**5/2 single-solenoid air valve, 24 V DC**

**Who needs it and why**
- Builders of assembly and packaging machines, to drive one double-acting cylinder per valve: out with current, back without.

**What it does**
- Five ports, two positions. Without current, supply 1 feeds outlet 2, and 4 exhausts to 5. With current, 1 feeds 4, and 2 exhausts to 3.
- It returns by itself when current stops while air is on.
- Supply is never open to an exhaust in mid-travel.
- A fitter can shift it without current, using a small screwdriver and at most 20 N. It must not lock.

**Targets**
- Filtered, unlubricated air, 2 to 6 bar.
- At least 700 l/min of free air on supply and exhaust paths, with 6 bar in and 1 bar lost.
- 24 V DC ±10%, at most 0.5 W at 24 V, energised for whole shifts; a lamp shows when it is powered.
- Up to 4 cycles a second.
- −10 to 50 °C, indoors; shocks of 100 m/s².
- At most 145 × 95 × 20 mm, plug included; valves stand side by side.
- At most 200 g.

**What it fits**
- G1/4 fittings with 17 mm hexagons at 1, 2 and 4; G1/8 silencers with 13 mm hexagons at 3 and 5.
- Existing brackets: two M4 threads, 20 mm apart, in a flat side.
- Existing frames that leave the ports free: two M4 through-screws on a 45 × 12.8 mm diagonal.
- Plug to EN 175301-803 form C, contacts 8 mm apart, supplied with the valve; cable of 4.5 to 6.5 mm, conductors to 0.75 mm².

**Business**
- 200,000 a year.
- Middle price: cost matters, but not ahead of reliable shifting.

**Design reasoning**

**What the brief comes down to**

Two cases set the sizes. At 2 bar the valve must still shift with seals that have sat still for days. At 21.6 V, a hot coil rated at half a watt must still start it. I design the pressure parts for 7 bar, because regulators drift.

**1. Half a watt cannot move the main valve**

The moving seals need an estimated 5 N in mid-stroke and about 8 N after a long rest. A coil of this power gives roughly half a newton when hot, over a fraction of a millimetre. A solenoid pulling directly on the spool therefore loses by a factor of ten. The coil works only a small pilot valve, and supply air does the shifting.

**2. Air returns the spool**

A 12.5 mm drive piston (123 mm²) faces a 9 mm return piston (64 mm²) that always has supply air.

- Out at 2 bar: 0.2 N/mm² × (123 − 64) = 11.8 N.
- Back at 2 bar: 0.2 × 63.6 = 12.7 N.

A steel spring weak enough for 2 bar would also give about 12 N, but it would still give 12 N at 6 bar, where the air piston gives 38 N. The price is that the spool stays where it is if the air fails too. A 10 mm drive piston with half its area for return would give only 7.9 N each way, no more than the friction. The 12.5 mm bore leaves side walls of about 2.5 mm in a plate 17.7 mm wide.

**3. Spool and flow**

A lapped metal spool needs matched pairs with a few micrometres of clearance, and it still leaks. I use an aluminium spool with six HNBR rings in a reamed 7 mm bore. The rings are 1.7 mm high in a 1.6 mm space, a squeeze of 6%.

The stroke is 4 mm. In mid-stroke all four switching rings stand at the edges of their lands, so supply never meets exhaust. The two end rings never leave the bore.

Air passes four restrictions: about 50 mm² in the supply port's floor, 24 mm² between collar and land, 32 mm² round the 2.8 mm waist, and about 54 mm² through two windows. In series they act like 17 mm². Flow is 0.8 × 17×10⁻⁶ × √(2 × 7.7 × 100,000) = 0.017 kg/s, or about 850 l/min.

**4. A body in two castings**

The supply passage to both ends runs lengthwise in front of the spool. Each outlet therefore opens through two windows, one on either side of it. Their outer edges are 12.8 mm apart, wider than the 11.8 mm core of a G1/4 thread, so die cores could not reach them through a finished port. A separate port block carries the outlet threads. Outlets are 20 mm apart, because a 17 mm hexagon measures 19.6 mm across its corners.

Both castings are aluminium. Without the pads at its back, the body's envelope is 57 × 32 × 18 mm, or 33 cm³. With a third cut away, zinc would weigh about 145 g of the 200 g allowed; aluminium weighs about 60 g.

**5. A pilot with 0.2 mm of lift**

- The orifice is 0.4 mm and its seat 0.6 mm across, so 7 bar pushes with 0.2 N. The spring holds with 0.43 N. The armature weighs about 1.4 g, and a 100 m/s² shock takes another 0.14 N. That leaves 0.09 N.
- Pulled in, the armature opens the supply seat and shuts an exhaust seat on the core. A 0.05 mm non-magnetic shim keeps it from sticking.
- The coil has 8,800 turns of 0.06 mm wire (nearest gauge AWG42): 236 m, 1,460 ohms, 16.4 mA and 0.39 W at 24 V. That leaves 0.1 W for the lamp.
- Pilot exhaust leaves through the core and a sealed hole in the housing's end, not through the coil's room.

**6. An override that cannot be left on**

The button is a small stem valve between pilot and drive piston. Pressed 2.2 mm, its inner seal crosses three 0.4 mm ports. This cuts off the pilot and joins the piston to supply. The ports are too fine for the seal to enter. The spring takes 8 N at rest and 14 N pressed. The head stands only 0.3 mm proud, so it is hard to press by accident.

**7. Plug**

The carrier has three contacts and a blind fourth side, so it mates one way only. Pillar terminals take the conductors. The lamp board lies above them, under a translucent cover. It carries two red LEDs, connected opposite ways behind one resistor of 9,100 ohms: (24 − 2) / 9,100 = 2.4 mA, or 0.06 W from 24 V. One of them lights whichever way round the plug is wired. At switch-off the coil drives its current backwards through the lamp; a lone LED stands only about 5 V that way, so each conducts for the other.

**Making it, at 200,000 a year**

- Body and port block: die-cast A380, machined and painted. Draft and cored chambers save cutting. Every body is leak-tested, because machining can open pores.
- Spool, core and armature: turned from bar. The spool's lands and grooves are cut in one chucking.
- Plates, pilot body and housing: injection-moulded PBT-GF30, cored for even walls. Fine passages in the plates are drilled; the pilot seat is moulded by a polished insert.
- Pistons and button: moulded acetal, with seal grooves turned afterwards so that no flash crosses a seal.
- Yoke, pole plate, blades and contacts: stamped.
- Gaskets and spool rings: compression-moulded, parted away from the sealing lines.
- Bought: screws and their washers, O-rings, lip seals, ball, pin, shim, coil tape, threaded insert, LEDs and resistor.

**Assembly**

1. Wash the body. Fit the rings to the spool, grease it and slide it in.
2. Press and stake the ball into the end plate, add the return piston, and screw the plate on over its gasket.
3. Load the adapter plate with override spring, button, pin and drive piston; screw it on.
4. Screw on the port block with its gasket.
5. Wind the coil and stake the yoke to the pole plate. Add armature and pilot body, drop in the shim, and press the core to one lift short of the gauged armature. Length errors then drop out of the 0.2 mm lift.
6. Screw the pilot on. Add vent seal and housing, solder the leads to the blades, weld the socket in and drive the housing screws.
7. Solder the LEDs and resistor to the lamp board, build the plug and fit it over its gasket.
8. Test leakage, shifting at lowest pressure, override and lamp.

**Check against the brief**

- Port pattern: met; the spool joins 1 to 2 and 4 to 5 at rest, 1 to 4 and 2 to 3 when shifted.
- Return with air on: 12.7 N at 2 bar against the same estimated 8 N as below; to be tested.
- Supply closed to exhaust in mid-travel: holds at nominal sizes, but the switching rings overlap their edges by only about 0.2 mm; to be tested at the tolerance limits.
- Shifting from 2 bar: 11.8 and 12.7 N against an estimated 8 N; to be tested after long rest, and at −10 °C, where the seals stiffen.
- 700 l/min: about 850 calculated for supply and an estimated 780 for exhaust; to be tested.
- 0.5 W: met at 20 °C, about 0.45 W with a lamp of 0.06 W. Just missed at −10 °C: until it warms, the coil has about 1,290 ohms, and 0.447 + 0.058 = 0.505 W. The lamp's resistor must rise; 11,000 ohms would give 0.495 W, before the wire's tolerance, which has to be worked in. It also needs a higher voltage rating than the present 200 V: switched off cold at 26.4 V, the coil would drive 20.5 mA through it, or about 225 V.
- Lamp: met; its board lies across the coil, under the translucent cover, and one LED carries 2.4 mA whenever the valve is powered. How well it shows in a bright hall is to be tested.
- 21.6 V at 50 °C, always on: to be tested. The estimated pull of 0.5 N against a 0.43 N spring is the thinnest margin here; the pull has to be worked out at the coil's final temperature before release.
- 4 cycles a second: to be tested; estimated response is 25 to 50 ms.
- Shock: 0.09 N in hand with the pilot shut; to be tested pulled in.
- Size: met, 131 × 82 × 18 mm over gland nut and plug screw, of 145 × 95 × 20 mm allowed. Side by side, the 17 mm hexagons need a 20 mm pitch to clear each other at any angle.
- 200 g: estimated 140 g; to be weighed.
- Override: 14 N from the spring, plus seal friction; to be tested. It does not lock.
- Threads, brackets and plug pattern: met, with G1/4 at 1, 2 and 4, G1/8 at 3 and 5, M4 threads 20 mm apart and contacts 8 mm apart. The hexagon at 1 clears those at 3 and 5: 9.8 + 7.5 = 17.3 mm, of 18 mm. There is one compromise. The through-holes cut into the seats of ports 3 and 5, so silencers must seal on their threads.
- Frames: the holes fit, but missed with 13 mm silencers. The M4 screws begin 5.8 mm from the exhaust ports' axes, and the hexagons reach at least 6.5 mm. As drawn, ports 3 and 5 need slimmer silencers on a frame. Moved 2 mm across the valve, away from the screws, they would just clear them at any angle: √(4.5² + 8.4²) − 2 = 7.5 mm, as far as a hexagon's corner reaches. That leaves nothing for the frame. How much metal the frames have round these screws is still to be measured; then the move has to be worked out against the wall beside the threads and the exhaust flow.
- Cable range: the grommet must close from 6.5 to 4.5 mm; to be tested. Conductors of 0.75 mm², about 1.2 mm across, fit the 2.1 mm terminal holes: met.
- Unlubricated air: the seals are greased for life; wear to be tested.
- Price: not costed.

One more weak spot: the screws of both plates hold in only 3.3 mm of thread, because a mounting hole crosses 3.9 mm below each end face. Each plate screw carries at most about 60 N of air load. Screws of these lengths may be 0.35 mm over, and the longest still ends 0.25 mm short of the hole. That is why the adapter plate is 17.5 mm thick: at 17 mm its screws would reach 3.8 mm, and a long one would enter the hole. Still to be worked out are the plates' thickness tolerance, which must fit into that 0.25 mm, and the tightening torque that a short screw's 2.95 mm of thread can stand.

design.py (build123d, millimetres) builds the pieces and their assembly, and ends with product, the parts list, where each made piece names the folder of its shop programs. Its other words: bodies: what moves as one, the first standing still; joins: how the copies of a body hold; joints: a tree, each at 0 in the pose drawn; holds_by: the pair that keeps a setting, or hand, or load; stops: copies that meet at the end of a range; followers: pushed along until they touch; springs: their two ends; order: each copy with the way it comes from, and how far; show: about six seconds of the product at work; pushed: stays until it is moved on; bends: pressed aside as the other moves; in_place: wound, tied or threaded where it sits; yearly: how many are made in a year; spec: the ratings, loads, sizes and flows of such a product; harnesses: wires and cables with their ends, holds and runs, cut to length. Part 1 of 2:

FILE: design.py
"""5/2 pilot-operated spool valve, single solenoid 24 V DC, air return, G1/4 ports."""
from math import radians, tan

from build123d import *


# Pipe threads (ISO 228) and the gland's Pg7: major diameter, pitch, tap drill
G14, G18, PG7 = (13.157, 1.337, 11.8), (9.728, 0.907, 8.8), (12.5, 1.27, 11.4)
TAP_DRILL = {1.6: 1.25, 2: 1.6, 3: 2.5, 4: 3.3}
DRAFT, CAST_DRAFT, CORE_DRAFT = 0.5, 1.5, 2.5

# Body: x along the spool, outlets toward -y, the origin in the middle of the bore
BODY_END, BODY_T, PLATE_T, CHEEK_END = 28.5, 18, 17.7, 25.3
FRONT, BACK, PAD = -14, 18, 19.2
BORE, STROKE, LEAD_IN = 7, 4, (0.35, 0.2)
CHAMBERS = [(-2.8, 2.8, 10), (6.2, 11.8, 7.5), (15.2, 20.7, 10)]  # from, to and diameter of 1, 2 and 3; 4 and 5 mirror them
WINDOW_X, WINDOW_Z, WINDOW_H, LAND_WALL = 9.6, 4.3, 4.2, 1.2  # two windows lead from chamber 2 or 4 to its outlet
EXHAUST_X, SUPPLY_FLOOR, EXHAUST_FLOOR, PORT_CHAMFER, G14_DEPTH = 18, 4.6, 6.4, 0.4, 12.5
PORTS = [(-EXHAUST_X, G18, 9, EXHAUST_FLOOR), (0, G14, G14_DEPTH, SUPPLY_FLOOR), (EXHAUST_X, G18, 9, EXHAUST_FLOOR)]  # x, thread, its depth and floor of 5, 1, 3
PASSAGE_Y, PASSAGE_Z, PASSAGE_D = -10, -0.25, 2.3  # pilot air to both ends; in the body it keeps away from the port block's screws
MOUNT_X, MOUNT_Z, MOUNT_D, MOUNT_SEAT = 22.5, 6.4, 4.2, -9.6
BRACKET_X, BRACKET_Y = 10, 10
PLATE_SCREWS = [(-10.5, 6.1), (12, -6.1)]  # y, z on the end plate; the adapter plate has them turned about y
GROOVE_W, GROOVE_DEPTH, GASKET_CORD, GASKET_R, GASKET_D = 1.5, 0.8, 1, 0.4, 14.6
END_LOOPS, LOOP_CORNER = [((0, 0), 7.5), ((PASSAGE_Y, PASSAGE_Z), 2.5)], 4.5

# Port block
OUTLET_X, BLOCK_H, BOSS_H, BOSS_D = 10, 9, 15, 17.9
BLOCK_END, EAR_ROOT, EAR_END, EAR_W = 16.8, 20.2, 25.4, 11.2
BLOCK_SCREWS = [(22.2, 3.4), (-22.2, -3.4)]  # x, z

# Spool and pistons
SPOOL_END, SPOOL_D, COLLAR_D, WAIST_D, CENTRE_DEPTH = BODY_END - STROKE / 2, BORE - 0.1, 6.4, 2.8, 1.5
SEAL_X = (CHAMBERS[0][1] + LEAD_IN[0], CHAMBERS[2][0] - LEAD_IN[0], 24.8)  # in mid-stroke all four switching seals stand on their lands
SEAL_ROOT, SEAL_W, SEAL_T, SEAL_BORE, SEAL_D = 3.8, 1.1, 0.9, 3.7, 7.1  # the groove; the profile ring's thickness and free diameters
PISTON_L, DRIVE_BORE, RETURN_BORE, PISTON_PLAY = 4.6, 12.5, 9, 0.25
LIP_H, LIP_GROOVE, LIP_BEAD, RETURN_X = 1.8, (1.4, 3.6), 0.6, 0.2
DRIVE_NOSE, RETURN_NOSE = STROKE, RETURN_X + STROKE  # they follow the spool into its bore

# End plate and adapter plate: x outward from the body
END_L, ADAPTER_L, ADAPTER_FRONT, SCREW_WELL = 11.5, 17.5, -19, 2.8  # both lengths keep the longest screws out of the mounting holes
BALL_X, BALL_D = 8.8, 2.5
BREATHER, AIR_SLOT = (0.6, 1.4), 0.6  # depth and width of the notch that vents a piston's front; depth of the slot behind the drive piston
STEM_X, STEM_BORE, HEAD_BORE, STEM_STEP, STEM_FLOOR, BUTTON_STROKE = 12.7, 4, 4.8, -14.4, 5.6, 2.2
STEM_SEALS, STEM_ROOT, STEM_GROOVE, STEM_END = (-13.4, -5), 2.3, 1.2, -3.4
PIN_AT, PIN_D, PIN_L = (-15.4, -1.8), 1, 8
DRIVE_PORT_Y, DRIVE_PORTS, DRIVE_PORT_D = STEM_SEALS[1] + BUTTON_STROKE / 2, (-0.9, 0, 0.9), 0.4  # too fine for the passing seal to enter
PILOT_OUT_Y, REAMED_TO = -1.8, -1

# Pilot valve: x outward from the adapter plate
COIL_Y, PILOT_L, PILOT_W, ROOM_D, ROOM_FLOOR = -8.5, 7, 13.2, 7, 2.2
SEAT_X, ORIFICE, ORIFICE_L, SEAT_D, LIFT = 3, 0.4, 1, 0.6, 0.2
SHIM, SEAT_BITE = (4, 2, 0.05), 0.06  # the armature lands on a non-magnetic shim, with the exhaust seat so far in its pad
ROOM_OUT_Y, FACE_SEAL, M2_CLEAR = COIL_Y + 2.6, 0.75, 2.3
PILOT_SCREWS = [(COIL_Y - 6.5, -4.4), (COIL_Y + 6.5, 4.4)]
PEGS, PEG_HOLE = [(y, -z) for y, z in PILOT_SCREWS], 1.5
SHEET, YOKE_IN, LEG_W, TAB_W, YOKE_BEND = 1, 6.3, 4.6, 2.6, 0.5
COLLAR_H, YOKE_DRAWN, YOKE_HOLE = 1.3, 4.4, 4.6  # collars of pole plate and yoke; the yoke's is reamed for the core
BOBBIN_X, BOBBIN_L, BOBBIN_BORE, TUBE_D, FLANGE_D, FLANGE_T = PILOT_L + SHEET, 26, 4.7, 6.3, 11.4, 2.5
WINDING_D, WINDING_L, WRAP_T = 10.8, BOBBIN_L - 2 * FLANGE_T, 0.2
POST_X, POST_Y, POST_Z, POST_HOLE, WIRE_Z = (1.2, BOBBIN_L - 1.2), -6.5, 4.2, 2.4, 3.2  # a post on each flange holds a pin for the winding's end
SOLDER_PIN_D, SOLDER_PIN_L = 0.8, 5
ARMATURE_D, ARMATURE_L, ARMATURE_FLANGE, POLE_CHAMFER = 4.5, 11, 0.6, 0.1
PAD_D, PAD_L, PAD_SUNK = 1.6, 1, 0.2  # short, so that heat and oil leave the lift as it is
CORE_X, CORE_L, CORE_LAND, CORE_GROOVE = SEAT_X + ARMATURE_L + LIFT + SHIM[2], 22, 2.4, 1.35
YOKE_END, VENT_GAP = BOBBIN_X + BOBBIN_L + SHEET, 1.55  # a seal in this gap leads the pilot's exhaust out of the housing

# Pilot housing, in the same frame
HOUSING_L, HOUSING_T, HOUSING_FRONT, HOUSING_BACK, HOUSING_WALL = 38.3, 15.6, -29, 10, 1.1
ROOM_FRONT, ROOM_BACK, KEY = -22.4, 1, 4
SHOULDER_X, SHOULDER_Y, RIB_T, WING_X, WING_Y = 19, 2.1, 9.2, 24.2, -39.3
HOUSING_SCREWS = [(4.6, 5.4), (4.6, -5.4)]
SMALL_SCREW_X, SMALL_SCREW_Y, SMALL_SCREW_Z = 2.1, -23.4, 5.1
PLUG_X, SOCKET_W, SOCKET_T = 15.8, 12.6, 4  # the socket under the plug

# Plug, EN 175301-803 form C: z away from the housing, the gland toward -x
PLUG_W, PLUG_H, PLUG_SEAT, PLUG_CHAMFER, PLUG_GASKET, PLUG_BEAD = 15.8, 29.5, 28.7, 1.2, 1.3, 0.2
GLAND_Z, GLAND_D, GLAND_END, NUT_AF, NUT_H, NUT_GAP = 21.1, 15.4, 22.5, 13, 5.5, 1.5
GLAND_FLOOR, GROMMET_L, GROMMET_D, CABLE_D, GLAND_THREAD, WASHER_T = 9.5, 5.5, 11, 6.5, 9.5, 0.5
NUT_SHANK = GLAND_END + NUT_GAP - GLAND_FLOOR - GROMMET_L - WASHER_T
BLADE_R, BLADE_W, BLADE_T, BLADE_OUT, BLADE_TAIL = 4, 2.6, 0.5, 7, 2.5
CARRIER_W, CARRIER_H, CELL_FLOOR, LEDGE_Z, CONTACT_T, CONTACT_W = 13.1, 17, 9.5, 8, 0.5, 2.7
SLEEVE_W, SLEEVE_H, SLEEVE_BORE, PLUG_SEAL = 4.8, 25.8, 3.15, (4.6, 1.3)  # round the plug screw
TERMINAL_W, TERMINAL_L, TERMINAL_H, WIRE_HOLE = 3, 5, 6.5, 2.1  # for conductors to 0.75 mm2
TANG_H, CLAMP_Z, TERMINAL_PIN, TERMINAL_PIN_DEPTH = 1.6, 3, 2.4, 1.6
BOARD_T, FINGER_Y, FINGER_W, FINGER_T, BARB_Z, BARB_H = 1, 3.4, 1.5, 0.8, 23.1, 0.55

BASE = (Align.CENTER, Align.CENTER, Align.MIN)
X, Y, Z = Vector(1, 0, 0), Vector(0, 1, 0), Vector(0, 0, 1)


def turned(profile):
    """An outline of (x, radius) revolved about x."""
    with BuildPart() as part:
        with BuildSketch():
            Polygon(*profile, align=None)
        revolve(axis=Axis.X)
    return part.part


def groove(x, width, rim, root):
    return [(x - width / 2, rim), (x - width / 2, root), (x + width / 2, root), (x + width / 2, rim)]


def rod(start, way, d, length):
    return Solid.make_cylinder(d / 2, length, Plane(start, z_dir=way))


def pin(start, way, d, length, angle=DRAFT):
    """A rod that narrows along its way."""
    return Solid.make_cone(d / 2, d / 2 - length * tan(radians(angle)), length, Plane(start, z_dir=way))


def pocket(start, way, width, height, depth, radius=0.6, angle=DRAFT):
    """A drafted prism with round corners; width lies along x, or along y if x is its way."""
    with BuildPart() as part:
        with BuildSketch():
            RectangleRounded(width, height, radius)
        extrude(amount=depth)
        draft(part.faces().filter_by(Axis.Z, reverse=True), Plane.XY, angle)
    return Plane(start, x_dir=Y if way.X else X, z_dir=way) * part.part


def coring(start, way, width, height, depth, radius=0.8, angle=DRAFT):
    """A pocket with a rounded floor."""
    with BuildPart() as part:
        add(pocket(start, way, width, height, depth, radius, angle))
        fillet(part.faces().sort_by(Axis(start, way))[-1].edges(), 0.5)
    return part.part


def hole(at, way, d, depth):
    return {"at": list(at), "along": list(way), "d": d, "depth": depth}


def tapped(at, way, size, length, depth):
    return hole(at, way, TAP_DRILL[size], depth) | {"tap": size, "tap_depth": length}


def drilled(holes):
    """What drills and taps take away."""
    cuts = []
    for h in holes:
        r, depth = h.get("ream", h["d"]) / 2, h["depth"]
        mouth = [(0, h["tap"] / 2), (h["tap_depth"], h["tap"] / 2), (h["tap_depth"], r)] if "tap" in h else [(0, r)]
        cuts.append(Plane(h["at"], z_dir=h["along"]) * Rot(0, -90, 0) * turned([(0, 0), *mouth, (depth, r), (depth + 0.6 * r, 0)]))
    return cuts


def port(at, way, thread, length, depth):
    """A chamfered pipe thread in a flat-bottomed hole."""
    r, core = thread[0] / 2, thread[2] / 2
    profile = [(0, 0), (0, r + PORT_CHAMFER), (PORT_CHAMFER, r), (length, r), (length, core), (depth, core), (depth, 0)]
    return Plane(at, z_dir=way) * Rot(0, -90, 0) * turned(profile)


# ---------------------------------------------------------------- main valve
def end_seal_line(width):
    """A figure of eight round the bore and the pilot passage."""
    with BuildSketch() as line:
        for grow, mode in ((width / 2, Mode.ADD), (-width / 2, Mode.SUBTRACT)):
            for centre, radius in END_LOOPS:
                with Locations(centre):
                    Circle(radius + grow, mode=mode)
    return line.sketch


def port_seal_line(width):
    """A loop round each outlet, and a bar between them."""
    with BuildSketch() as line:
        Rectangle(2 * OUTLET_X, width)
        with Locations((-OUTLET_X, 0), (OUTLET_X, 0)):
            RectangleRounded(GASKET_D + width, GASKET_D + width, LOOP_CORNER + width / 2)
            RectangleRounded(GASKET_D - width, GASKET_D - width, LOOP_CORNER - width / 2, mode=Mode.SUBTRACT)
    return line.sketch


def body_casting(stock=0):
    with BuildPart() as body:
        with BuildSketch(Plane.XZ.offset(-BACK)):
            end = [(BODY_END + stock, -PLATE_T / 2), (BODY_END + 1.7 * stock, 0), (BODY_END + stock, PLATE_T / 2)]
            Polygon(*end, *[(-x, -z) for x, z in end], align=None)
            Rectangle(2 * CHEEK_END, BODY_T)
        extrude(amount=BACK - FRONT + stock)
        with Locations(*[(side * 22, BACK, side * BODY_T / 2) for side in (1, -1)]):
            Box(8.6, 1.8, 8, mode=Mode.SUBTRACT)
        with BuildSketch(Plane.XZ.offset(-PAD - stock)):  # seats of the back ports, and feet round the mounting holes
            SlotCenterToCenter(2 * EXHAUST_X, 15.2)
            Circle(8.2)
            with Locations((-MOUNT_X, MOUNT_Z), (MOUNT_X, -MOUNT_Z)):
                RectangleRounded(2 * (CHEEK_END - MOUNT_X), BODY_T - 2 * MOUNT_Z, 1)
        extrude(amount=3)
        add(coring((0, SUPPLY_FLOOR + 0.5, 0), -Y, 5.2, 9.6, 16.8, 1.5, CORE_DRAFT), mode=Mode.SUBTRACT)  # chamber 1 reaches the pilot passage
        for side in (1, -1):
            add(coring((side * EXHAUST_X, EXHAUST_FLOOR + 0.5, 0), -Y, 5.2, 7, 14.2, 1.8, CORE_DRAFT), mode=Mode.SUBTRACT)  # chambers 3 and 5
            lands = rod((0, 0, 0), side * X, BORE + 2 * LAND_WALL, EXHAUST_X)
            for z in (WINDOW_Z, -WINDOW_Z):  # chambers 2 and 4 open on both sides of the pilot passage, and widen over the lands
                add(pocket((side * WINDOW_X, FRONT - 0.5, z), Y, 9.8, WINDOW_H, 14, 1.9, CAST_DRAFT) - lands, mode=Mode.SUBTRACT)
                add(coring((side * sum(CHAMBERS[1][:2]) / 2, FRONT - 0.5, z), Y, 6.1, WINDOW_H, 16.5, 1.2, CAST_DRAFT), mode=Mode.SUBTRACT)
            add(pocket((side * MOUNT_X, FRONT - 0.5, -side * (MOUNT_Z + 2)), Y, 7.6, 11.6, MOUNT_SEAT - FRONT + 0.5, 3.7, CORE_DRAFT), mode=Mode.SUBTRACT)
            with Locations((side * 26.7, FRONT, side * 5.8)):  # field for the port's letter
                Box(2.2, 0.8, 2.6, mode=Mode.SUBTRACT)
    return body.part


BRACKET_HOLES = [tapped((x, BRACKET_Y, BODY_T / 2), -Z, 4, 8, BODY_T + 0.5) for x in (-BRACKET_X, BRACKET_X)]
BLOCK_HOLES = [tapped((x, FRONT, z), Y, 3, 6.8, 8) for x, z in BLOCK_SCREWS]
END_HOLES = [tapped((side * BODY_END, y, side * z), -side * X, 3, length, length + 0.8)  # the second runs into the mounting hole, which leaves its screw 3.9
             for side in (1, -1) for (y, z), length in zip(PLATE_SCREWS, (4.5, 5.6))]


def chamber_flank(n, side):
    """(x, radius) from the bore to the floor of the nth recess from the middle; the outermost flank slopes clear of the mounting hole."""
    x, floor = CHAMBERS[n][side > 0], CHAMBERS[n][2] / 2
    return [(x + side * LEAD_IN[0], BORE / 2), (x, BORE / 2 + LEAD_IN[1]), (x - 1.4 if (n, side) == (2, 1) else x, floor)]


def make_body():
    half = chamber_flank(0, 1)[::-1]
    for n in (1, 2):
        half += chamber_flank(n, -1) + chamber_flank(n, 1)[::-1]
    half += [(BODY_END - LEAD_IN[0], BORE / 2), (BODY_END, BORE / 2 + LEAD_IN[1]), (BODY_END, 0)]
    with BuildPart() as body:
        add(body_casting())
        add(turned([(-x, r) for x, r in half[::-1]] + half), mode=Mode.SUBTRACT)
        add([port((x, PAD, 0), -Y, thread, length, PAD - floor) for x, thread, length, floor in PORTS], mode=Mode.SUBTRACT)
        for side in (1, -1):
            add(rod((side * BODY_END, PASSAGE_Y, side * PASSAGE_Z), -side * X, PASSAGE_D, BODY_END - 1), mode=Mode.SUBTRACT)
            add(rod((side * MOUNT_X, FRONT, -side * MOUNT_Z), Y, MOUNT_D, PAD - FRONT), mode=Mode.SUBTRACT)
            with BuildSketch(Plane((side * BODY_END, 0, 0), x_dir=Y, z_dir=side * X)):
                add(end_seal_line(GROOVE_W))
            extrude(amount=-GROOVE_DEPTH, mode=Mode.SUBTRACT)
        add(drilled(BRACKET_HOLES + BLOCK_HOLES + END_HOLES), mode=Mode.SUBTRACT)
        add([pin(h["at"], -Z, 4.4, 0.5, 45) for h in BRACKET_HOLES], mode=Mode.SUBTRACT)
    return body.part


def block_casting(stock=0):
    with BuildPart() as block:
        with BuildSketch(Plane.XY.offset(-stock)) as outline:
            half = [(EAR_ROOT, BODY_T / 2 - EAR_W), (EAR_END, BODY_T / 2 - EAR_W), (EAR_END, BODY_T / 2), (-BLOCK_END, BODY_T / 2)]
            Polygon(*half, *[(-x, -y) for x, y in half], align=None)
            fillet([v for v in outline.vertices() if abs(v.X) < EAR_END - 1], 2)
            fillet([v for v in outline.vertices() if abs(v.X) > EAR_END - 1], 0.8)
        extrude(amount=BLOCK_H + stock)
        draft(block.faces().filter_by(Axis.Z, reverse=True), Plane.XY.offset(BLOCK_H), -CAST_DRAFT)
        with BuildPart():  # the bosses, blended into the block
            with BuildSketch(Plane.XZ.shift_origin((OUTLET_X, 0, BLOCK_H))) as boss:
                height, rim = BOSS_H - BLOCK_H + stock, BOSS_D / 2 - 0.15
                Polygon((0, 0), (BOSS_D / 2 + 0.9, 0), (BOSS_D / 2, 0.7), (rim, height - stock - 0.4), (rim - stock - 0.4, height), (0, height), align=None)
                fillet(boss.vertices().sort_by(Axis.Y)[2], 1.5)
            revolve(axis=Axis((OUTLET_X, 0, 0), Z))
            mirror(about=Plane.YZ)
            add(pocket((0, 0, BLOCK_H), Z, 2 * EAR_END, BODY_T, height, 1, CAST_DRAFT), mode=Mode.INTERSECT)
        add(pocket((0, 0, BLOCK_H), Z, 7, 6.4, BOSS_H - BLOCK_H - 0.6, 0.8, CORE_DRAFT))
    return block.part


def make_port_block():
    with BuildPart() as block:
        add(block_casting())
        add([port((x, 0, BOSS_H), -Z, G14, G14_DEPTH, BOSS_H) for x in (-OUTLET_X, OUTLET_X)], mode=Mode.SUBTRACT)
        with Locations(*BLOCK_SCREWS):
            Hole(1.7)
        with BuildSketch():
            add(port_seal_line(GROOVE_W))
        extrude(amount=GROOVE_DEPTH, mode=Mode.SUBTRACT)
    return block.part


def make_port_gasket():
    with BuildPart() as gasket:
        extrude(port_seal_line(GASKET_CORD), GASKET_CORD)
        fillet(gasket.edges().filter_by(Plane.XY), GASKET_R)
    return gasket.part


def make_end_gasket():
    with BuildPart() as gasket:
        extrude(Plane.YZ * end_seal_line(GASKET_CORD), GASKET_CORD)
        fillet(gasket.edges().filter_by(Plane.YZ), GASKET_R)
    return gasket.part


def spool_outline():
    """(x, radius) from the middle to one end, without the seal grooves."""
    waist, collar, crest, end = WAIST_D / 2, COLLAR_D / 2, SEAL_W / 2 + 0.1, SEAL_X[2]
    collars = [point for x in SEAL_X[:2] for point in ((x - crest - 0.9, waist), (x - crest, collar), (x + crest, collar), (x + crest + 0.9, waist))]
    return [*collars, (end - 3, waist), (end - 2.2, SPOOL_D / 2), (SPOOL_END - 0.4, SPOOL_D / 2), (SPOOL_END, SPOOL_D / 2 - 0.4)]


def make_spool():
    with BuildPart() as spool:
        with BuildSketch():
            half = [*spool_outline(), (SPOOL_END, CENTRE_DEPTH * tan(radians(30))), (SPOOL_END - CENTRE_DEPTH, 0)]
            Polygon(*half[::-1], *[(-x, r) for x, r in half], align=None)
            with Locations(*[(side * x, SEAL_ROOT / 2) for x in SEAL_X for side in (1, -1)]):
                Rectangle(SEAL_W, 2, align=(Align.CENTER, Align.MIN), mode=Mode.SUBTRACT)
        revolve(axis=Axis.X)
    return spool.part


def make_spool_seal():
    """A tall profile ring of 75 Shore A, seated too deep for the air to lift it out."""
    with BuildPart() as seal:
        with BuildSketch():
            with Locations((0, (SEAL_D + SEAL_BORE) / 4)):
                SlotOverall((SEAL_D - SEAL_BORE) / 2, SEAL_T, rotation=90)
        revolve(axis=Axis.X)
    return seal.part


def piston_rim(bore, stock):
    """A flange behind the U-cup, its seat, and a low bead that keeps it on and lets the air at its lips."""
    r, root, (heel, lip) = (bore - PISTON_PLAY) / 2, bore / 2 - LIP_H, LIP_GROOVE
    return [(0, r), (heel, r), (heel, root + stock), (lip, root + stock), (lip, root + LIP_BEAD), (lip + 0.5, root + LIP_BEAD), (PISTON_L, root + 0.1)]


def make_drive_piston(stock=0):
    return turned([(-DRIVE_NOSE, 0), (-DRIVE_NOSE, 2.7), (0, 2.8), *piston_rim(DRIVE_BORE, stock), (PISTON_L, 3), (1.6, 2.8), (1.6, 1.35), (-2.2, 1.2), (-2.2, 0)])


def make_return_piston(stock=0):
    return turned([(-RETURN_NOSE, 0), (-RETURN_NOSE, 2.7), (0, 2.8), *piston_rim(RETURN_BORE, stock), (PISTON_L, 1.4), (-2.2, 1.2), (-2.2, 0)])


def make_lip_seal(bore):
    """A U-cup at its free size, lips toward +x."""
    out, root = bore / 2, bore / 2 - LIP_H
    return turned([(0, root), (2, root - 0.1), (2, root + 0.4), (0.9, root + 0.7), (0.9, out - 0.8), (2, out - 0.3), (2, out + 0.25), (0, out - 0.1)])


def plate(length, front, bore, depth):
    """What both plates share: the outline, the piston's bore and two sunk screw holes."""
    with BuildPart() as part:
        add(pocket((0, (front + BACK) / 2, 0), X, BACK - front, PLATE_T, length))
        chamfer(part.edges().group_by(Axis.X)[-1], 0.25)
        add(turned([(0, 0), (0, bore / 2 + 0.48), (1.3, bore / 2 + 0.07), (depth, bore / 2), (depth, 0)]), mode=Mode.SUBTRACT)
        for y, z in PLATE_SCREWS:
            add(pin((length, y, z), -X, 3.5, length), mode=Mode.SUBTRACT)
            add([pin((length, y, z), -X, 6.1, SCREW_WELL, 1), pocket((length, y, 1.35 * z), -X, 4.6, 3.5, SCREW_WELL, angle=1)], mode=Mode.SUBTRACT)
        add(coring((0, 12.6, 2.2), X, 7.8, 10, length - 2), mode=Mode.SUBTRACT)  # coring
        with Locations((0, BACK / 2, 0)):  # breather
            Box(2 * BREATHER[0], BACK, BREATHER[1], mode=Mode.SUBTRACT)
    return part.part


def end_moulding():
    with BuildPart() as part:
        add(plate(END_L, FRONT, RETURN_BORE, PISTON_L + STROKE + 0.4))
        add(pin((0, PASSAGE_Y, 0), X, PASSAGE_D, END_L - 1.8), mode=Mode.SUBTRACT)
        add([coring((0, -10, -5.6), X, 5.2, 3.8, END_L - 2), *[pin((0, y, z), X, 2.2, 7.5) for y, z in ((6.9, -6.3), (6.6, 6.6), (-6.6, 6.6))]], mode=Mode.SUBTRACT)  # coring
        with Locations((END_L, -3.6, 0)):  # label field
            Box(0.6, 4, 10, mode=Mode.SUBTRACT)
    return part.part


END_PLATE_HOLES = [hole((BALL_X, FRONT, 0), Y, BALL_D - 0.15, 2.4) | {"ream": BALL_D - 0.02},  # the ball's seat
                   hole((BALL_X, FRONT, 0), Y, 1.5, 11)]  # pilot passage to the return piston


def make_end_plate(staked=True):
    with BuildPart() as part:
        add(end_moulding())
        add(drilled(END_PLATE_HOLES), mode=Mode.SUBTRACT)
        if staked:  # a hot punch sinks the rim and closes it over the ball
            with Locations(Location((BALL_X, FRONT, 0), (0, 0, 90))):
                add(turned([(0.2, 0.9), (0.2, BALL_D / 2), (0.9, BALL_D / 2), (0.6, 1.1), (0.35, 0.9)]))
                add(rod((0, 0, 0), X, 3.3, 0.2), mode=Mode.SUBTRACT)
    return part.part


def stem_bore():
    wall = [(ADAPTER_FRONT - 1, HEAD_BORE / 2), (STEM_STEP - 0.8, HEAD_BORE / 2), (STEM_STEP, STEM_BORE / 2 - 0.1), (STEM_FLOOR, STEM_BORE / 2 - 0.28)]
    return Pos(STEM_X, 0, 0) * Rot(0, 0, 90) * turned([(ADAPTER_FRONT - 1, 0), *wall, (STEM_FLOOR, 0)])


def adapter_moulding():
    with BuildPart() as part:
        add(plate(ADAPTER_L, ADAPTER_FRONT, DRIVE_BORE, PISTON_L + STROKE))
        with BuildSketch():  # the slope above the body's face
            Polygon((0, FRONT), (0, ADAPTER_FRONT), (1.3, ADAPTER_FRONT), align=None)
        extrude(amount=PLATE_T, both=True, mode=Mode.SUBTRACT)
        add(pocket((PISTON_L + STROKE, -1, 0), X, 9.6, 3.4, AIR_SLOT), mode=Mode.SUBTRACT)  # lets air behind the seated piston
        add(stem_bore(), mode=Mode.SUBTRACT)
        add(pin((0, PASSAGE_Y, 0), X, PASSAGE_D, 9), mode=Mode.SUBTRACT)
        add([pin((ADAPTER_L, y, z), -X, 1.5, 5.5) for y, z in PILOT_SCREWS + HOUSING_SCREWS], mode=Mode.SUBTRACT)
        for x, way, y, z, width, height, depth in [(0, X, -10.5, -5.6, 6.2, 3.8, 9), (ADAPTER_L, -X, -5.3, -5.2, 14.6, 3.2, 6.5),
                                                   (ADAPTER_L, -X, -16.3, 5.6, 2.8, 3.8, 6.5), (5.9, -Z, -15.6, PLATE_T / 2, 6, 4, 11.4)]:  # coring
            add(coring((x, y, z), way, width, height, depth), mode=Mode.SUBTRACT)
    return part.part


ADAPTER_HOLES = [hole((ADAPTER_L, PASSAGE_Y, 0), -X, 1, 9),  # supply, past the override to the pilot
                 hole((ADAPTER_L, PILOT_OUT_Y, 0), -X, 0.8, 3.5),  # pilot output
                 *[hole((PISTON_L + STROKE + AIR_SLOT, DRIVE_PORT_Y, z), X, DRIVE_PORT_D, 2.4) for z in DRIVE_PORTS],  # override to the drive piston
                 hole((ADAPTER_L, *PIN_AT), -X, PIN_D + 0.05, PIN_L),  # the button's pin, which the pilot body shuts in
                 *[tapped((ADAPTER_L, y, z), -X, 2, 4.8, 5.8) for y, z in PILOT_SCREWS],
                 *[tapped((ADAPTER_L, y, z), -X, 2, 6.6, 7.3) for y, z in HOUSING_SCREWS],
                 hole((STEM_X, ADAPTER_FRONT, 0), Y, STEM_BORE - 0.15, REAMED_TO - ADAPTER_FRONT) | {"ream": STEM_BORE}]


def make_adapter_plate():
    with BuildPart() as part:
        add(adapter_moulding())
        add(drilled(ADAPTER_HOLES), mode=Mode.SUBTRACT)
    return part.part


def make_override_button(stock=0):
    """A 3/2 stem: pressed, its second seal passes the piston's ports and joins them to the supply."""
    top, head, land, root, catch = ADAPTER_FRONT - 0.3, HEAD_BORE / 2 - 0.1, STEM_BORE / 2 - 0.1, STEM_ROOT / 2, PIN_AT[0] + PIN_D / 2
    first, second = [groove(y, STEM_GROOVE, land, root + stock) for y in STEM_SEALS]
    return turned([(top + 0.15, 0), (top + 0.15, 1.3), (top, 1.5), (top, head - 0.2), (top + 0.2, head), (catch - PIN_D - BUTTON_STROKE, head),
                   (catch - PIN_D - BUTTON_STROKE, root), (catch, root), (catch, land), *first, (STEM_SEALS[0] + 1.6, land), (STEM_SEALS[0] + 2, 1.2),
                   (STEM_SEALS[1] - 2, 1.2), (STEM_SEALS[1] - 1.5, land), *second, (STEM_END - 0.75, land), (STEM_END - 0.55, 1.7), (STEM_END, 1.7),
                   (STEM_END, 1.1), (STEM_END + 2, 1), (STEM_END + 2, 0)])


# ---------------------------------------------------------------- pilot valve
def pilot_seal_line(grow=0):
    with BuildSketch() as line:
        with Locations(((PASSAGE_Y + PILOT_OUT_Y) / 2, 0)):
            SlotCenterToCenter(PILOT_OUT_Y - PASSAGE_Y, 3.6 + 2 * grow)
    return line.sketch


def make_pilot_gasket():
    with BuildPart() as gasket:
        with BuildSketch(Plane.YZ):
            add(pilot_seal_line())
            for start, end in ((PASSAGE_Y, COIL_Y), (ROOM_OUT_Y, PILOT_OUT_Y)):  # channels for supply and output
                SlotCenterPoint(((start + end) / 2, 0), (end, 0), 1.6, mode=Mode.SUBTRACT)
        extrude(amount=GASKET_CORD)
        fillet(gasket.edges().filter_by(Plane.YZ), GASKET_R)
    return gasket.part


def pilot_moulding():
    with BuildPart() as part:
        add(pocket((0, (ROOM_FRONT + ROOM_BACK - 0.2) / 2, 0), X, ROOM_BACK - 0.2 - ROOM_FRONT, PILOT_W, PILOT_L))
        add(pocket((0, ROOM_FRONT, 0), X, KEY - 0.3, KEY - 0.2, PILOT_L))
        extrude(Plane.YZ * pilot_seal_line(0.15), FACE_SEAL, mode=Mode.SUBTRACT)
        seat = [(0, 0), (0, 0.5), (SEAT_X - ORIFICE_L - 0.3, 0.5), (SEAT_X - ORIFICE_L, ORIFICE / 2), (SEAT_X, ORIFICE / 2), (SEAT_X, SEAT_D / 2), (ROOM_FLOOR, 1.2)]
        room = [(ROOM_FLOOR, ROOM_D / 2 - 0.05), (PILOT_L - FACE_SEAL, ROOM_D / 2), (PILOT_L - FACE_SEAL, 4.75), (PILOT_L, 4.75), (PILOT_L, 0)]
        add([Pos(0, COIL_Y, 0) * turned(seat + room), rod((0, ROOM_OUT_Y, 0), X, 1, SEAT_X)], mode=Mode.SUBTRACT)
        add([rod((0, y, z), X, M2_CLEAR, PILOT_L) for y, z in PILOT_SCREWS], mode=Mode.SUBTRACT)
        add([coring((PILOT_L, -17.8, 0.2), -X, 6.6, 5, 5.4), coring((PILOT_L, -1.5, -0.4), -X, 2.2, 4.8, 4.8)], mode=Mode.SUBTRACT)
        add([rod((PILOT_L, y, z), X, PEG_HOLE + 0.08, SHEET - 0.05) for y, z in PEGS])
        chamfer(part.edges().group_by(Axis.X)[-1], 0.15)
    return part.part


PILOT_HOLES = [tapped((SMALL_SCREW_X, ROOM_FRONT, z), Y, 1.6, 4.6, 5.2) for z in (SMALL_SCREW_Z, -SMALL_SCREW_Z)]


def make_pilot_body():
    with BuildPart() as part:
        add(pilot_moulding())
        add(drilled(PILOT_HOLES), mode=Mode.SUBTRACT)
    return part.part


POLE_SIZE, POLE_HOLE, POLE_SLOT = (18, 13.2), ARMATURE_D + 0.35, (SHEET + 0.2, TAB_W + 0.1)


def make_pole_plate():
    with BuildPart() as part:
        with BuildSketch(Plane.YZ):
            RectangleRounded(*POLE_SIZE, 1)
            with GridLocations(2 * YOKE_IN + SHEET, 0, 2, 1):
                Rectangle(*POLE_SLOT, mode=Mode.SUBTRACT)
            with Locations(*[(y - COIL_Y, z) for y, z in PILOT_SCREWS]):
                Circle(M2_CLEAR / 2, mode=Mode.SUBTRACT)
            with Locations(*[(y - COIL_Y, z) for y, z in PEGS]):
                Circle(PEG_HOLE / 2, mode=Mode.SUBTRACT)
        extrude(amount=SHEET)
        add(rod((SHEET, 0, 0), X, POLE_HOLE + SHEET, COLLAR_H))  # leads the flux to the armature and centres the bobbin
        add(rod((0, 0, 0), X, POLE_HOLE, SHEET + COLLAR_H), mode=Mode.SUBTRACT)
    return part.part


YOKE_BACK, TAB_OUT, STAKE_H = (8, 9), 0.7, 0.5


def make_yoke(staked=True):
    """A U of low-carbon steel; its tabs pass through the pole plate and are spread behind it."""
    with BuildPart() as yoke:
        with BuildSketch() as side:
            for grow, mode in ((SHEET, Mode.ADD), (0, Mode.SUBTRACT)):
                RectangleRounded(2 * (BOBBIN_L + grow), 2 * (YOKE_IN + grow), YOKE_BEND + grow, mode=mode)
            split(bisect_by=Plane.YZ)
        extrude(amount=LEG_W / 2, both=True)
        with BuildSketch(Plane.YZ.offset(BOBBIN_L)):
            Rectangle(*YOKE_BACK)
        extrude(amount=SHEET)
        add(rod((BOBBIN_L + SHEET, 0, 0), X, YOKE_DRAWN + SHEET, COLLAR_H))
        add(rod((BOBBIN_L, 0, 0), X, YOKE_HOLE, SHEET + COLLAR_H), mode=Mode.SUBTRACT)
        for y in (YOKE_IN + SHEET / 2, -YOKE_IN - SHEET / 2):
            with Locations((0, y, 0)):
                Box(SHEET + (STAKE_H if staked else TAB_OUT), SHEET, TAB_W, align=(Align.MAX, Align.CENTER, Align.CENTER))
            if staked:
                with Locations((-SHEET - STAKE_H / 2, y, 0)):
                    Box(STAKE_H, SHEET, TAB_W * TAB_OUT / STAKE_H)
    return yoke.part


def make_bobbin():
    bore, flange, collar, gland = BOBBIN_BORE / 2, FLANGE_D / 2, (POLE_HOLE + SHEET) / 2 + 0.05, CORE_D / 2 + FACE_SEAL
    front = [(COLLAR_H + 0.2, bore), (COLLAR_H + 0.2, collar), (FACE_SEAL, collar), (FACE_SEAL, 4.7), (0, 4.7), (0, flange)]
    rear = [(BOBBIN_L, flange), (BOBBIN_L, gland), (BOBBIN_L - CORE_GROOVE, gland), (BOBBIN_L - CORE_GROOVE, bore)]
    with BuildPart() as bobbin:
        add(turned([*front, *groove(BOBBIN_L / 2, WINDING_L, flange, TUBE_D / 2), *rear]))
        with BuildSketch(Plane.YZ, Plane.YZ.offset(BOBBIN_L - FLANGE_T)):  # posts
            Polygon((POST_Y, 2.5), (-4.6, 2.5), (-3.6, 3.9), (-1.5, 5.4), (POST_Y, 5.4), align=None)
        extrude(amount=FLANGE_T)
        add([rod((x, POST_Y, POST_Z), Y, SOLDER_PIN_D, POST_HOLE) for x in POST_X], mode=Mode.SUBTRACT)
        with Locations((FLANGE_T - 0.3, -1, WIRE_Z), (BOBBIN_L - FLANGE_T + 0.3, -1, WIRE_Z)):  # slots for the winding's ends
            Box(0.6, FLANGE_D, 0.8, align=(Align.CENTER, Align.MAX, Align.CENTER), mode=Mode.SUBTRACT)
        with Locations((BOBBIN_L + 0.4, 0, YOKE_BACK[1] / 2 + 0.45)):  # a key against the yoke's edge
            Box(0.8, 3.6, 0.8)
    return bobbin.part


def make_winding():
    return turned([(0, TUBE_D / 2), (0, WINDING_D / 2), (WINDING_L, WINDING_D / 2), (WINDING_L, TUBE_D / 2)])


def make_coil_wrap():
    return make_ring(WINDING_D + 2 * WRAP_T, WINDING_D, WINDING_L)


def make_solder_pin():
    with BuildPart() as part:
        Cylinder(SOLDER_PIN_D / 2, SOLDER_PIN_L, align=BASE)
    return part.part


CORE_D, CORE_NOSE = BOBBIN_BORE - 0.15, PAD_SUNK + SHIM[2] + SEAT_BITE
CORE_HOLES = [hole((CORE_L, 0, 0), -X, 1.8, CORE_L - 2), hole((-CORE_NOSE, 0, 0), X, ORIFICE, 2.4)]  # the pilot's exhaust


def core_outline():
    """(x, radius) from the pole face to the land that is pressed into the yoke."""
    r, land = CORE_D / 2, (YOKE_HOLE + 0.03) / 2
    return [(0, r - POLE_CHAMFER), (0.3, r), (CORE_L - CORE_LAND - 0.3, r), (CORE_L - CORE_LAND, land), (CORE_L, land)]


def make_core():
    with BuildPart() as core:
        add(turned([(-CORE_NOSE, 0), (-CORE_NOSE, SEAT_D / 2), (0, SEAT_D / 2 + CORE_NOSE), *core_outline(), (CORE_L, 0)]))
        add(drilled(CORE_HOLES), mode=Mode.SUBTRACT)
    return core.part


ARMATURE_HEAD_D, SPIGOT, FLUTE = 6.5, (5.5, 0.4), (1, 0.6, 9)  # diameter and length under the spring; the flute's width, depth and length


def armature_outline():
    """(x, radius) from the pole face to the flange."""
    r, spigot, head, step = ARMATURE_D / 2, SPIGOT[0] / 2, ARMATURE_HEAD_D / 2, ARMATURE_FLANGE + SPIGOT[1]
    return [(ARMATURE_L, r - POLE_CHAMFER), (ARMATURE_L - POLE_CHAMFER, r), (step, r), (step, spigot), (ARMATURE_FLANGE, spigot), (ARMATURE_FLANGE, head), (0, head)]


def make_armature():
    with BuildPart() as armature:
        add(turned([(0, 0), (ARMATURE_L, 0), *armature_outline()]))
        add([rod((0, 0, 0), X, PAD_D, PAD_L), rod((ARMATURE_L, 0, 0), -X, PAD_D, PAD_L + PAD_SUNK)], mode=Mode.SUBTRACT)
        with BuildSketch(Plane.XY.offset(ARMATURE_D / 2 - FLUTE[1])):  # the flute leads exhaust air to the core
            with Locations((ARMATURE_L, 0)):
                SlotOverall(2 * FLUTE[2], FLUTE[0])
        extrude(amount=1, mode=Mode.SUBTRACT)
    return armature.part


def make_armature_pad():
    """One is vulcanised into each end of the armature."""
    return turned([(0, 0), (0, PAD_D / 2), (PAD_L, PAD_D / 2), (PAD_L, 0)])


# ---------------------------------------------------------------- housing and plug
def housing_room():
    with BuildPart() as room:
        add(pocket((0, (ROOM_FRONT + ROOM_BACK) / 2, 0), X, ROOM_BACK - ROOM_FRONT, HOUSING_T - 2 * HOUSING_WALL, YOKE_END + VENT_GAP))
        add(pocket((0, (HOUSING_BACK - 1.5) / 2, 0), X, HOUSING_BACK - 1.5, 4, YOKE_END + VENT_GAP))
        add(pocket((0, ROOM_FRONT, 0), X, KEY, KEY, PLUG_X))  # a keyway cores out the nose
    return room.part


def make_pilot_housing():
    with BuildPart() as housing:
        add(pocket((0, (WING_Y - 1 + HOUSING_BACK) / 2, 0), X, HOUSING_BACK - WING_Y + 1, HOUSING_T, HOUSING_L, 0.8))
        with BuildSketch():
            Polygon((0, BACK), (0, HOUSING_FRONT + 2.2), (0.8, HOUSING_FRONT), (WING_X, HOUSING_FRONT), (WING_X + 0.4, WING_Y),
                    (HOUSING_L - 1.7, WING_Y), (HOUSING_L, ADAPTER_FRONT), (HOUSING_L, BACK), align=None)
        extrude(amount=HOUSING_T, both=True, mode=Mode.INTERSECT)
        add(housing_room(), mode=Mode.SUBTRACT)
        for side, (y, z) in zip((1, -1), HOUSING_SCREWS):
            add(pocket((HOUSING_L, SHOULDER_Y + 6, side * (RIB_T / 2 + 3)), -X, 12, 6, HOUSING_L - SHOULDER_X), mode=Mode.SUBTRACT)
            add(pin((HOUSING_L, y, z), -X, 4.6, HOUSING_L - SHOULDER_X), mode=Mode.SUBTRACT)
            add(pin((0, y, z), X, 2.6, SHOULDER_X), mode=Mode.SUBTRACT)
            add(pocket((SMALL_SCREW_X - 2, HOUSING_FRONT, side * (SMALL_SCREW_Z + 2)), Y, 8.2, 8.4, SMALL_SCREW_Y - HOUSING_FRONT, 2.8, 1), mode=Mode.SUBTRACT)
            add(rod((SMALL_SCREW_X, SMALL_SCREW_Y, side * SMALL_SCREW_Z), Y, 1.9, 2), mode=Mode.SUBTRACT)
        add(pocket((WING_X + 11.8, WING_Y, 0), Y, 20, 8.4, ROOM_FRONT - 1.8 - WING_Y, 2, 1), mode=Mode.SUBTRACT)  # between the two wings
        add(pocket((PLUG_X, HOUSING_FRONT, 0), Y, SOCKET_W, SOCKET_W, SOCKET_T, 1), mode=Mode.SUBTRACT)  # the socket's seat
        add(pocket((PLUG_X, HOUSING_FRONT, 0), Y, SOCKET_W - 1.6, SOCKET_W - 1.6, 8, 1), mode=Mode.SUBTRACT)
        add(pocket((3.6, HOUSING_FRONT, 0), Y, 3, 4.6, 0.4, 0.3), mode=Mode.SUBTRACT)  # label field
        add(rod((HOUSING_L, COIL_Y, 0), -X, 1.5, 2), mode=Mode.SUBTRACT)  # vent for the pilot's exhaust
    return housing.part


BLADE_EYE, BLADE_HOLES = 1.1, (-SOCKET_T / 2, -SOCKET_T - BLADE_TAIL + 1.2)  # an anchor in the plastic, and the solder eye
POLE_PLACES = [Location((0, BLADE_R, 0), -90), Location((0, -BLADE_R, 0), -90), Location((-BLADE_R, 0, 0), 180)]  # contacts 1, 2 and earth, which is idle at 24 V


def make_blade():
    with BuildPart() as blade:
        with BuildSketch(Plane.YZ.offset(-BLADE_T / 2)):
            with Locations((0, BLADE_OUT)):
                RectangleRounded(BLADE_W, BLADE_OUT + SOCKET_T + BLADE_TAIL, 0.6, align=(Align.CENTER, Align.MAX))
            with Locations(*[(0, z) for z in BLADE_HOLES]):
                Circle(BLADE_EYE / 2, mode=Mode.SUBTRACT)
        extrude(amount=BLADE_T)
    return blade.part


def make_socket():
    with BuildPart() as socket:
        add(pocket((0, 0, 0), -Z, SOCKET_W, SOCKET_W, SOCKET_T, 1))
        Hole(2)
        add([place * make_blade() for place in POLE_PLACES], mode=Mode.SUBTRACT)
    return socket.part


def make_plug_gasket():
    with BuildPart() as gasket:
        with BuildSketch():
            RectangleRounded(PLUG_W + 0.2, PLUG_W + 0.2, 1.5)
            Circle(1.6, mode=Mode.SUBTRACT)
            with PolarLocations(BLADE_R, 4):
                Rectangle(1, BLADE_W + 0.4, mode=Mode.SUBTRACT)
        extrude(amount=PLUG_GASKET)
        with BuildSketch(Plane.XY.offset(-PLUG_BEAD)):  # a sealing bead on each face
            RectangleRounded(PLUG_W - 0.9, PLUG_W - 0.9, 1.6)
            RectangleRounded(PLUG_W - 2.5, PLUG_W - 2.5, 0.8, mode=Mode.SUBTRACT)
        extrude(amount=PLUG_GASKET + 2 * PLUG_BEAD)
    return gasket.part


def finger():
    """It springs into a slot behind the grommet, so the cover has no window; with release faces of 54 degrees the pair lets go at about 12 N."""
    root = CARRIER_H * tan(radians(DRAFT)) - CARRIER_W / 2
    face, back, top = root + 0.04, root + FINGER_T, BARB_Z + 1
    with BuildPart() as part:
        with BuildSketch(Plane.XZ):
            Polygon((back, CARRIER_H), (back - 0.05, top), (face, top), (face - BARB_H, BARB_Z + 0.15), (face - BARB_H, BARB_Z), (face, BARB_Z - 0.4), (root, CARRIER_H), align=None)
        extrude(amount=FINGER_W / 2, both=True)
    return part.part


def terminal_cell():
    """Below, grooves grip the contact's edges over ledges for its barbs; above lie the terminal and the slot for its screw."""
    with BuildPart() as cell:
        add(pocket((0, 0, 0), Z, 2.4, BLADE_W + 0.6, CELL_FLOOR, 0.3))
        Box(CONTACT_W - 0.08, CONTACT_T, CELL_FLOOR, align=BASE)
        add(pocket((0, 0, 0), Z, CONTACT_W + 0.65, CONTACT_T + 0.3, LEDGE_Z, 0.15))
        add(pocket((0, (TERMINAL_L - TERMINAL_W) / 2, CARRIER_H), -Z, TERMINAL_W + 0.2, TERMINAL_L + 0.2, CARRIER_H - CELL_FLOOR, 0.15))
        add(pocket((0, 5, CARRIER_H), -Z, 2.5, 5, CARRIER_H - CELL_FLOOR - CLAMP_Z + 1.3, 0.15))
    return cell.part


def make_contact_carrier():
    """Three cells and a blind fourth side, so that the plug mates one way; the sleeve insulates the screw and props the cover's roof."""
    with BuildPart() as carrier:
        add(pocket((0, 0, 0), Z, CARRIER_W, CARRIER_W, CARRIER_H))
        add(pocket((0, 0, CARRIER_H), Z, SLEEVE_W, SLEEVE_W, SLEEVE_H - CARRIER_H, 0.8))
        add([pin((0, 0, CARRIER_H), way, SLEEVE_BORE, CARRIER_H, -DRAFT) for way in (Z, -Z)], mode=Mode.SUBTRACT)
        add([place * terminal_cell() for place in POLE_PLACES], mode=Mode.SUBTRACT)
        with GridLocations(2 * BLADE_R, 2 * BLADE_R, 2, 2):
            add(pocket((0, 0, 0), Z, 2.6, 2.6, LEDGE_Z), mode=Mode.SUBTRACT)
        with Locations((BLADE_R, 0), (-BLADE_R, BLADE_R)):
            add(pocket((0, 0, CARRIER_H), -Z, 2.6, 2.6, CARRIER_H - CELL_FLOOR), mode=Mode.SUBTRACT)
        add(pocket((CARRIER_W / 2, 0, 4.7), -X, 3.6, 6.6, 3.6), mode=Mode.SUBTRACT)
        with Locations((CARRIER_W / 2, 0, 0)):  # a screwdriver goes through this notch and levers the carrier out by the floor beside it
            Box(3, 3.2, 2.4, align=BASE, mode=Mode.SUBTRACT)
        with Locations((0, FINGER_Y), (0, -FINGER_Y)):
            add(finger())
    return carrier.part


def contact_outline():
    """(across, height) round a tuning-fork contact with the tang that is soldered into its terminal."""
    grip, shank, tang = BLADE_T / 2 - 0.04, CONTACT_W / 2, WIRE_HOLE / 2 - 0.05
    half = [(0.4, 7), (0.4, 2.3), (grip, 1.5), (grip, 1), (0.6, 0.3), (1.05, 0.3), (1.3, 6.8), (shank + 0.25, LEDGE_Z - 0.05), (shank, LEDGE_Z - 0.05),
            (shank, CELL_FLOOR), (tang, CELL_FLOOR), (tang, CELL_FLOOR + TANG_H)]
    return half + [(-x, z) for x, z in half[::-1]]


def make_contact():
    with BuildPart() as contact:
        with BuildSketch(Plane.XZ.offset(-CONTACT_T / 2)):
            Polygon(*contact_outline(), align=None)
        extrude(amount=CONTACT_T)
    return contact.part


TERMINAL_FACE = TERMINAL_L - TERMINAL_W / 2
TERMINAL_HOLES = [hole((0, 0, TERMINAL_H), -Z, WIRE_HOLE, TERMINAL_H + 0.5), tapped((0, TERMINAL_FACE, CLAMP_Z), -Y, 2, TERMINAL_FACE, TERMINAL_FACE + 0.6),
                  hole((0, TERMINAL_PIN, TERMINAL_H), -Z, SOLDER_PIN_D + 0.05, TERMINAL_PIN_DEPTH)]


def make_terminal():
    """A pillar terminal: the conductor goes in from above and the screw clamps it from the side."""
    with BuildPart() as terminal:
        with Locations((0, TERMINAL_FACE, 0)):
            Box(TERMINAL_W, TERMINAL_L, TERMINAL_H, align=(Align.CENTER, Align.MAX, Align.MIN))
        add(drilled(TERMINAL_HOLES), mode=Mode.SUBTRACT)
    return terminal.part


BOARD_SPAN, BOARD_W, BOARD_CORNER, BOARD_HOLE = (1.05, 6.15), 12.2, 0.5, 1
LED_SIZE, LED_X, LED_Y, RESISTOR_SIZE, RESISTOR_X = (1.25, 2, 0.8), 4.8, 4, (1.6, 3.2, 0.6), 4.6  # two LEDs, connected opposite ways, share the resistor


def board_outline():
    """Clear of the sleeve and of the terminals' mouths."""
    (left, right), side, notch = BOARD_SPAN, BOARD_W / 2, SLEEVE_W / 2 + 0.2
    half = [(notch, notch - BOARD_CORNER), (notch - BOARD_CORNER, notch), (left, notch), (left, side), (right - BOARD_CORNER, side), (right, side - BOARD_CORNER)]
    return half + [(x, -y) for x, y in half[::-1]]


def make_lamp_board():
    with BuildPart() as board:
        with BuildSketch():
            Polygon(*board_outline()[::-1], align=None)
            with Locations((TERMINAL_PIN, BLADE_R), (TERMINAL_PIN, -BLADE_R)):
                Circle(BOARD_HOLE / 2, mode=Mode.SUBTRACT)
        extrude(amount=BOARD_T)
    return board.part


def cover_room():
    with BuildPart() as room:
        add(pocket((0, 0, 0), Z, CARRIER_W + 0.2, CARRIER_W + 0.2, PLUG_H - 2.2))
        add(pin((0, 0, PLUG_H), -Z, 8, PLUG_H - SLEEVE_H, 10), mode=Mode.SUBTRACT)  # a boss that bears on the carrier's sleeve
    return room.part


def make_plug_cover():
    with BuildPart() as cover:
        add(pocket((PLUG_W / 2, 0, PLUG_H / 2 - 1), -X, PLUG_W, PLUG_H + 2, PLUG_W, 1.5))
        split(bisect_by=Plane.XY)
        ends = cover.edges().group_by(Axis.X)
        chamfer([edge for edge in ends[-1] if edge.center().Z > 0.1], PLUG_CHAMFER)
        chamfer([edge for edge in cover.edges().group_by(Axis.X)[0] if edge.center().Z > 0.1], 0.6)
        with BuildSketch(Plane.YZ.offset(-PLUG_W / 2)):  # grip steps
            for low, high in ((12, 16.5), (16.5, 20.5), (20.5, 24.5), (24.5, 28)):
                Polygon((PLUG_W / 2 - 0.2, low), (PLUG_W, low), (PLUG_W, high), (PLUG_W / 2 - 0.6, high), align=None)
            mirror(about=Plane.YZ)
        extrude(amount=PLUG_W, dir=X, mode=Mode.SUBTRACT)
        barrel = [(6.6, 0), (6.6, GLAND_D / 2), (GLAND_END - 0.5, GLAND_D / 2 - 0.2), (GLAND_END, GLAND_D / 2 - 0.6), (GLAND_END, 0)]
        thread_end = GLAND_END - GLAND_THREAD
        bore = [(5, 0), (5, CABLE_D / 2 + 0.3), (GLAND_FLOOR, CABLE_D / 2 + 0.4), (GLAND_FLOOR, GROMMET_D / 2), (thread_end, GROMMET_D / 2 + 0.1),
                (thread_end, PG7[0] / 2), (GLAND_END, PG7[0] / 2), (GLAND_END, 0)]
        with Locations(Location((0, 0, GLAND_Z), (0, 0, 180))):
            add(turned(barrel))
            add(turned(bore), mode=Mode.SUBTRACT)
        add(cover_room(), mode=Mode.SUBTRACT)
        add(pocket((-GLAND_FLOOR, 0, BARB_Z + 0.3), X, 2 * FINGER_Y + FINGER_W + 0.5, 1.5, 4, 0.15), mode=Mode.SUBTRACT)  # for the carrier's fingers
        add(rod((0, 0, PLUG_SEAT), -Z, *PLUG_SEAL), mode=Mode.SUBTRACT)
        with Locations((0, 0, PLUG_H)):
            CounterBoreHole(1.7, 3.7, PLUG_H - PLUG_SEAT)
    return cover.part


def make_gland_nut():
    with BuildPart() as nut:
        with BuildSketch():
            RegularPolygon(NUT_AF / 2, 6, major_radius=False)
        extrude(amount=NUT_H, taper=DRAFT)
        add(pin((0, 0, 0), Z, NUT_AF + 2 * NUT_H + 0.8, NUT_H, 45), mode=Mode.INTERSECT)
        add(rod((0, 0, 0), -Z, PG7[0], NUT_SHANK))
        add(pin((0, 0, NUT_H), -Z, CABLE_D + 2, NUT_H + 9), mode=Mode.SUBTRACT)
    return nut.part


def make_ring(outside, inside, length):
    """Washers, the grommet and the room of a coil spring."""
    with BuildPart() as ring:
        Cylinder(outside / 2, length, align=BASE)
        Hole(inside / 2)
    return ring.part

def make_grommet():
    return make_ring(GROMMET_D, CABLE_D, GROMMET_L)


# wire, outside, active coils, free and fitted length
BUTTON_SPRING = (0.5, 3.3, 9, 12, STEM_FLOOR - STEM_END)
ARMATURE_SPRING = (0.35, 6.4, 4, 6.3, PILOT_L - SEAT_X - ARMATURE_FLANGE)  # 0.43 N, against 0.2 N of 7 bar on either seat


def make_spring(wire, outside, coils, free, fitted):
    return make_ring(outside, outside - 2 * wire, fitted)


# ---------------------------------------------------------------- standard parts
def make_screw(size, length):
    """ISO 7045 pan head with a cross recess."""
    head, height = {1.6: (3.2, 1.3), 2: (4, 1.6), 3: (5.6, 2.4)}[size]
    with BuildPart() as screw:
        Cylinder(head / 2, height, align=BASE)
        fillet(screw.edges().sort_by(Axis.Z)[-1], 0.55 * height)
        add(rod((0, 0, 0), -Z, size, length))
        with BuildSketch(Plane.XZ, Plane.YZ):
            Polygon((-size / 2, height), (-size / 8, 0.3 * height), (size / 8, 0.3 * height), (size / 2, height), align=None)
        extrude(amount=size / 9, both=True, mode=Mode.SUBTRACT)
    return screw.part


LOCK_T = 1


def make_insert():
    return rod((0, 0, 0), -Z, 4, SOCKET_T) - rod((0, 0, 0), -Z, 3, SOCKET_T)


def make_terminal_screw():
    """ISO 4766 M2 x 4, slotted, with a flat point."""
    with BuildPart() as screw:
        add(rod((0, 0, 0), -Z, 2, 4))
        chamfer(screw.edges().sort_by(Axis.Z)[0], 0.5)
        Box(2, 0.35, 1.6, mode=Mode.SUBTRACT)
    return screw.part
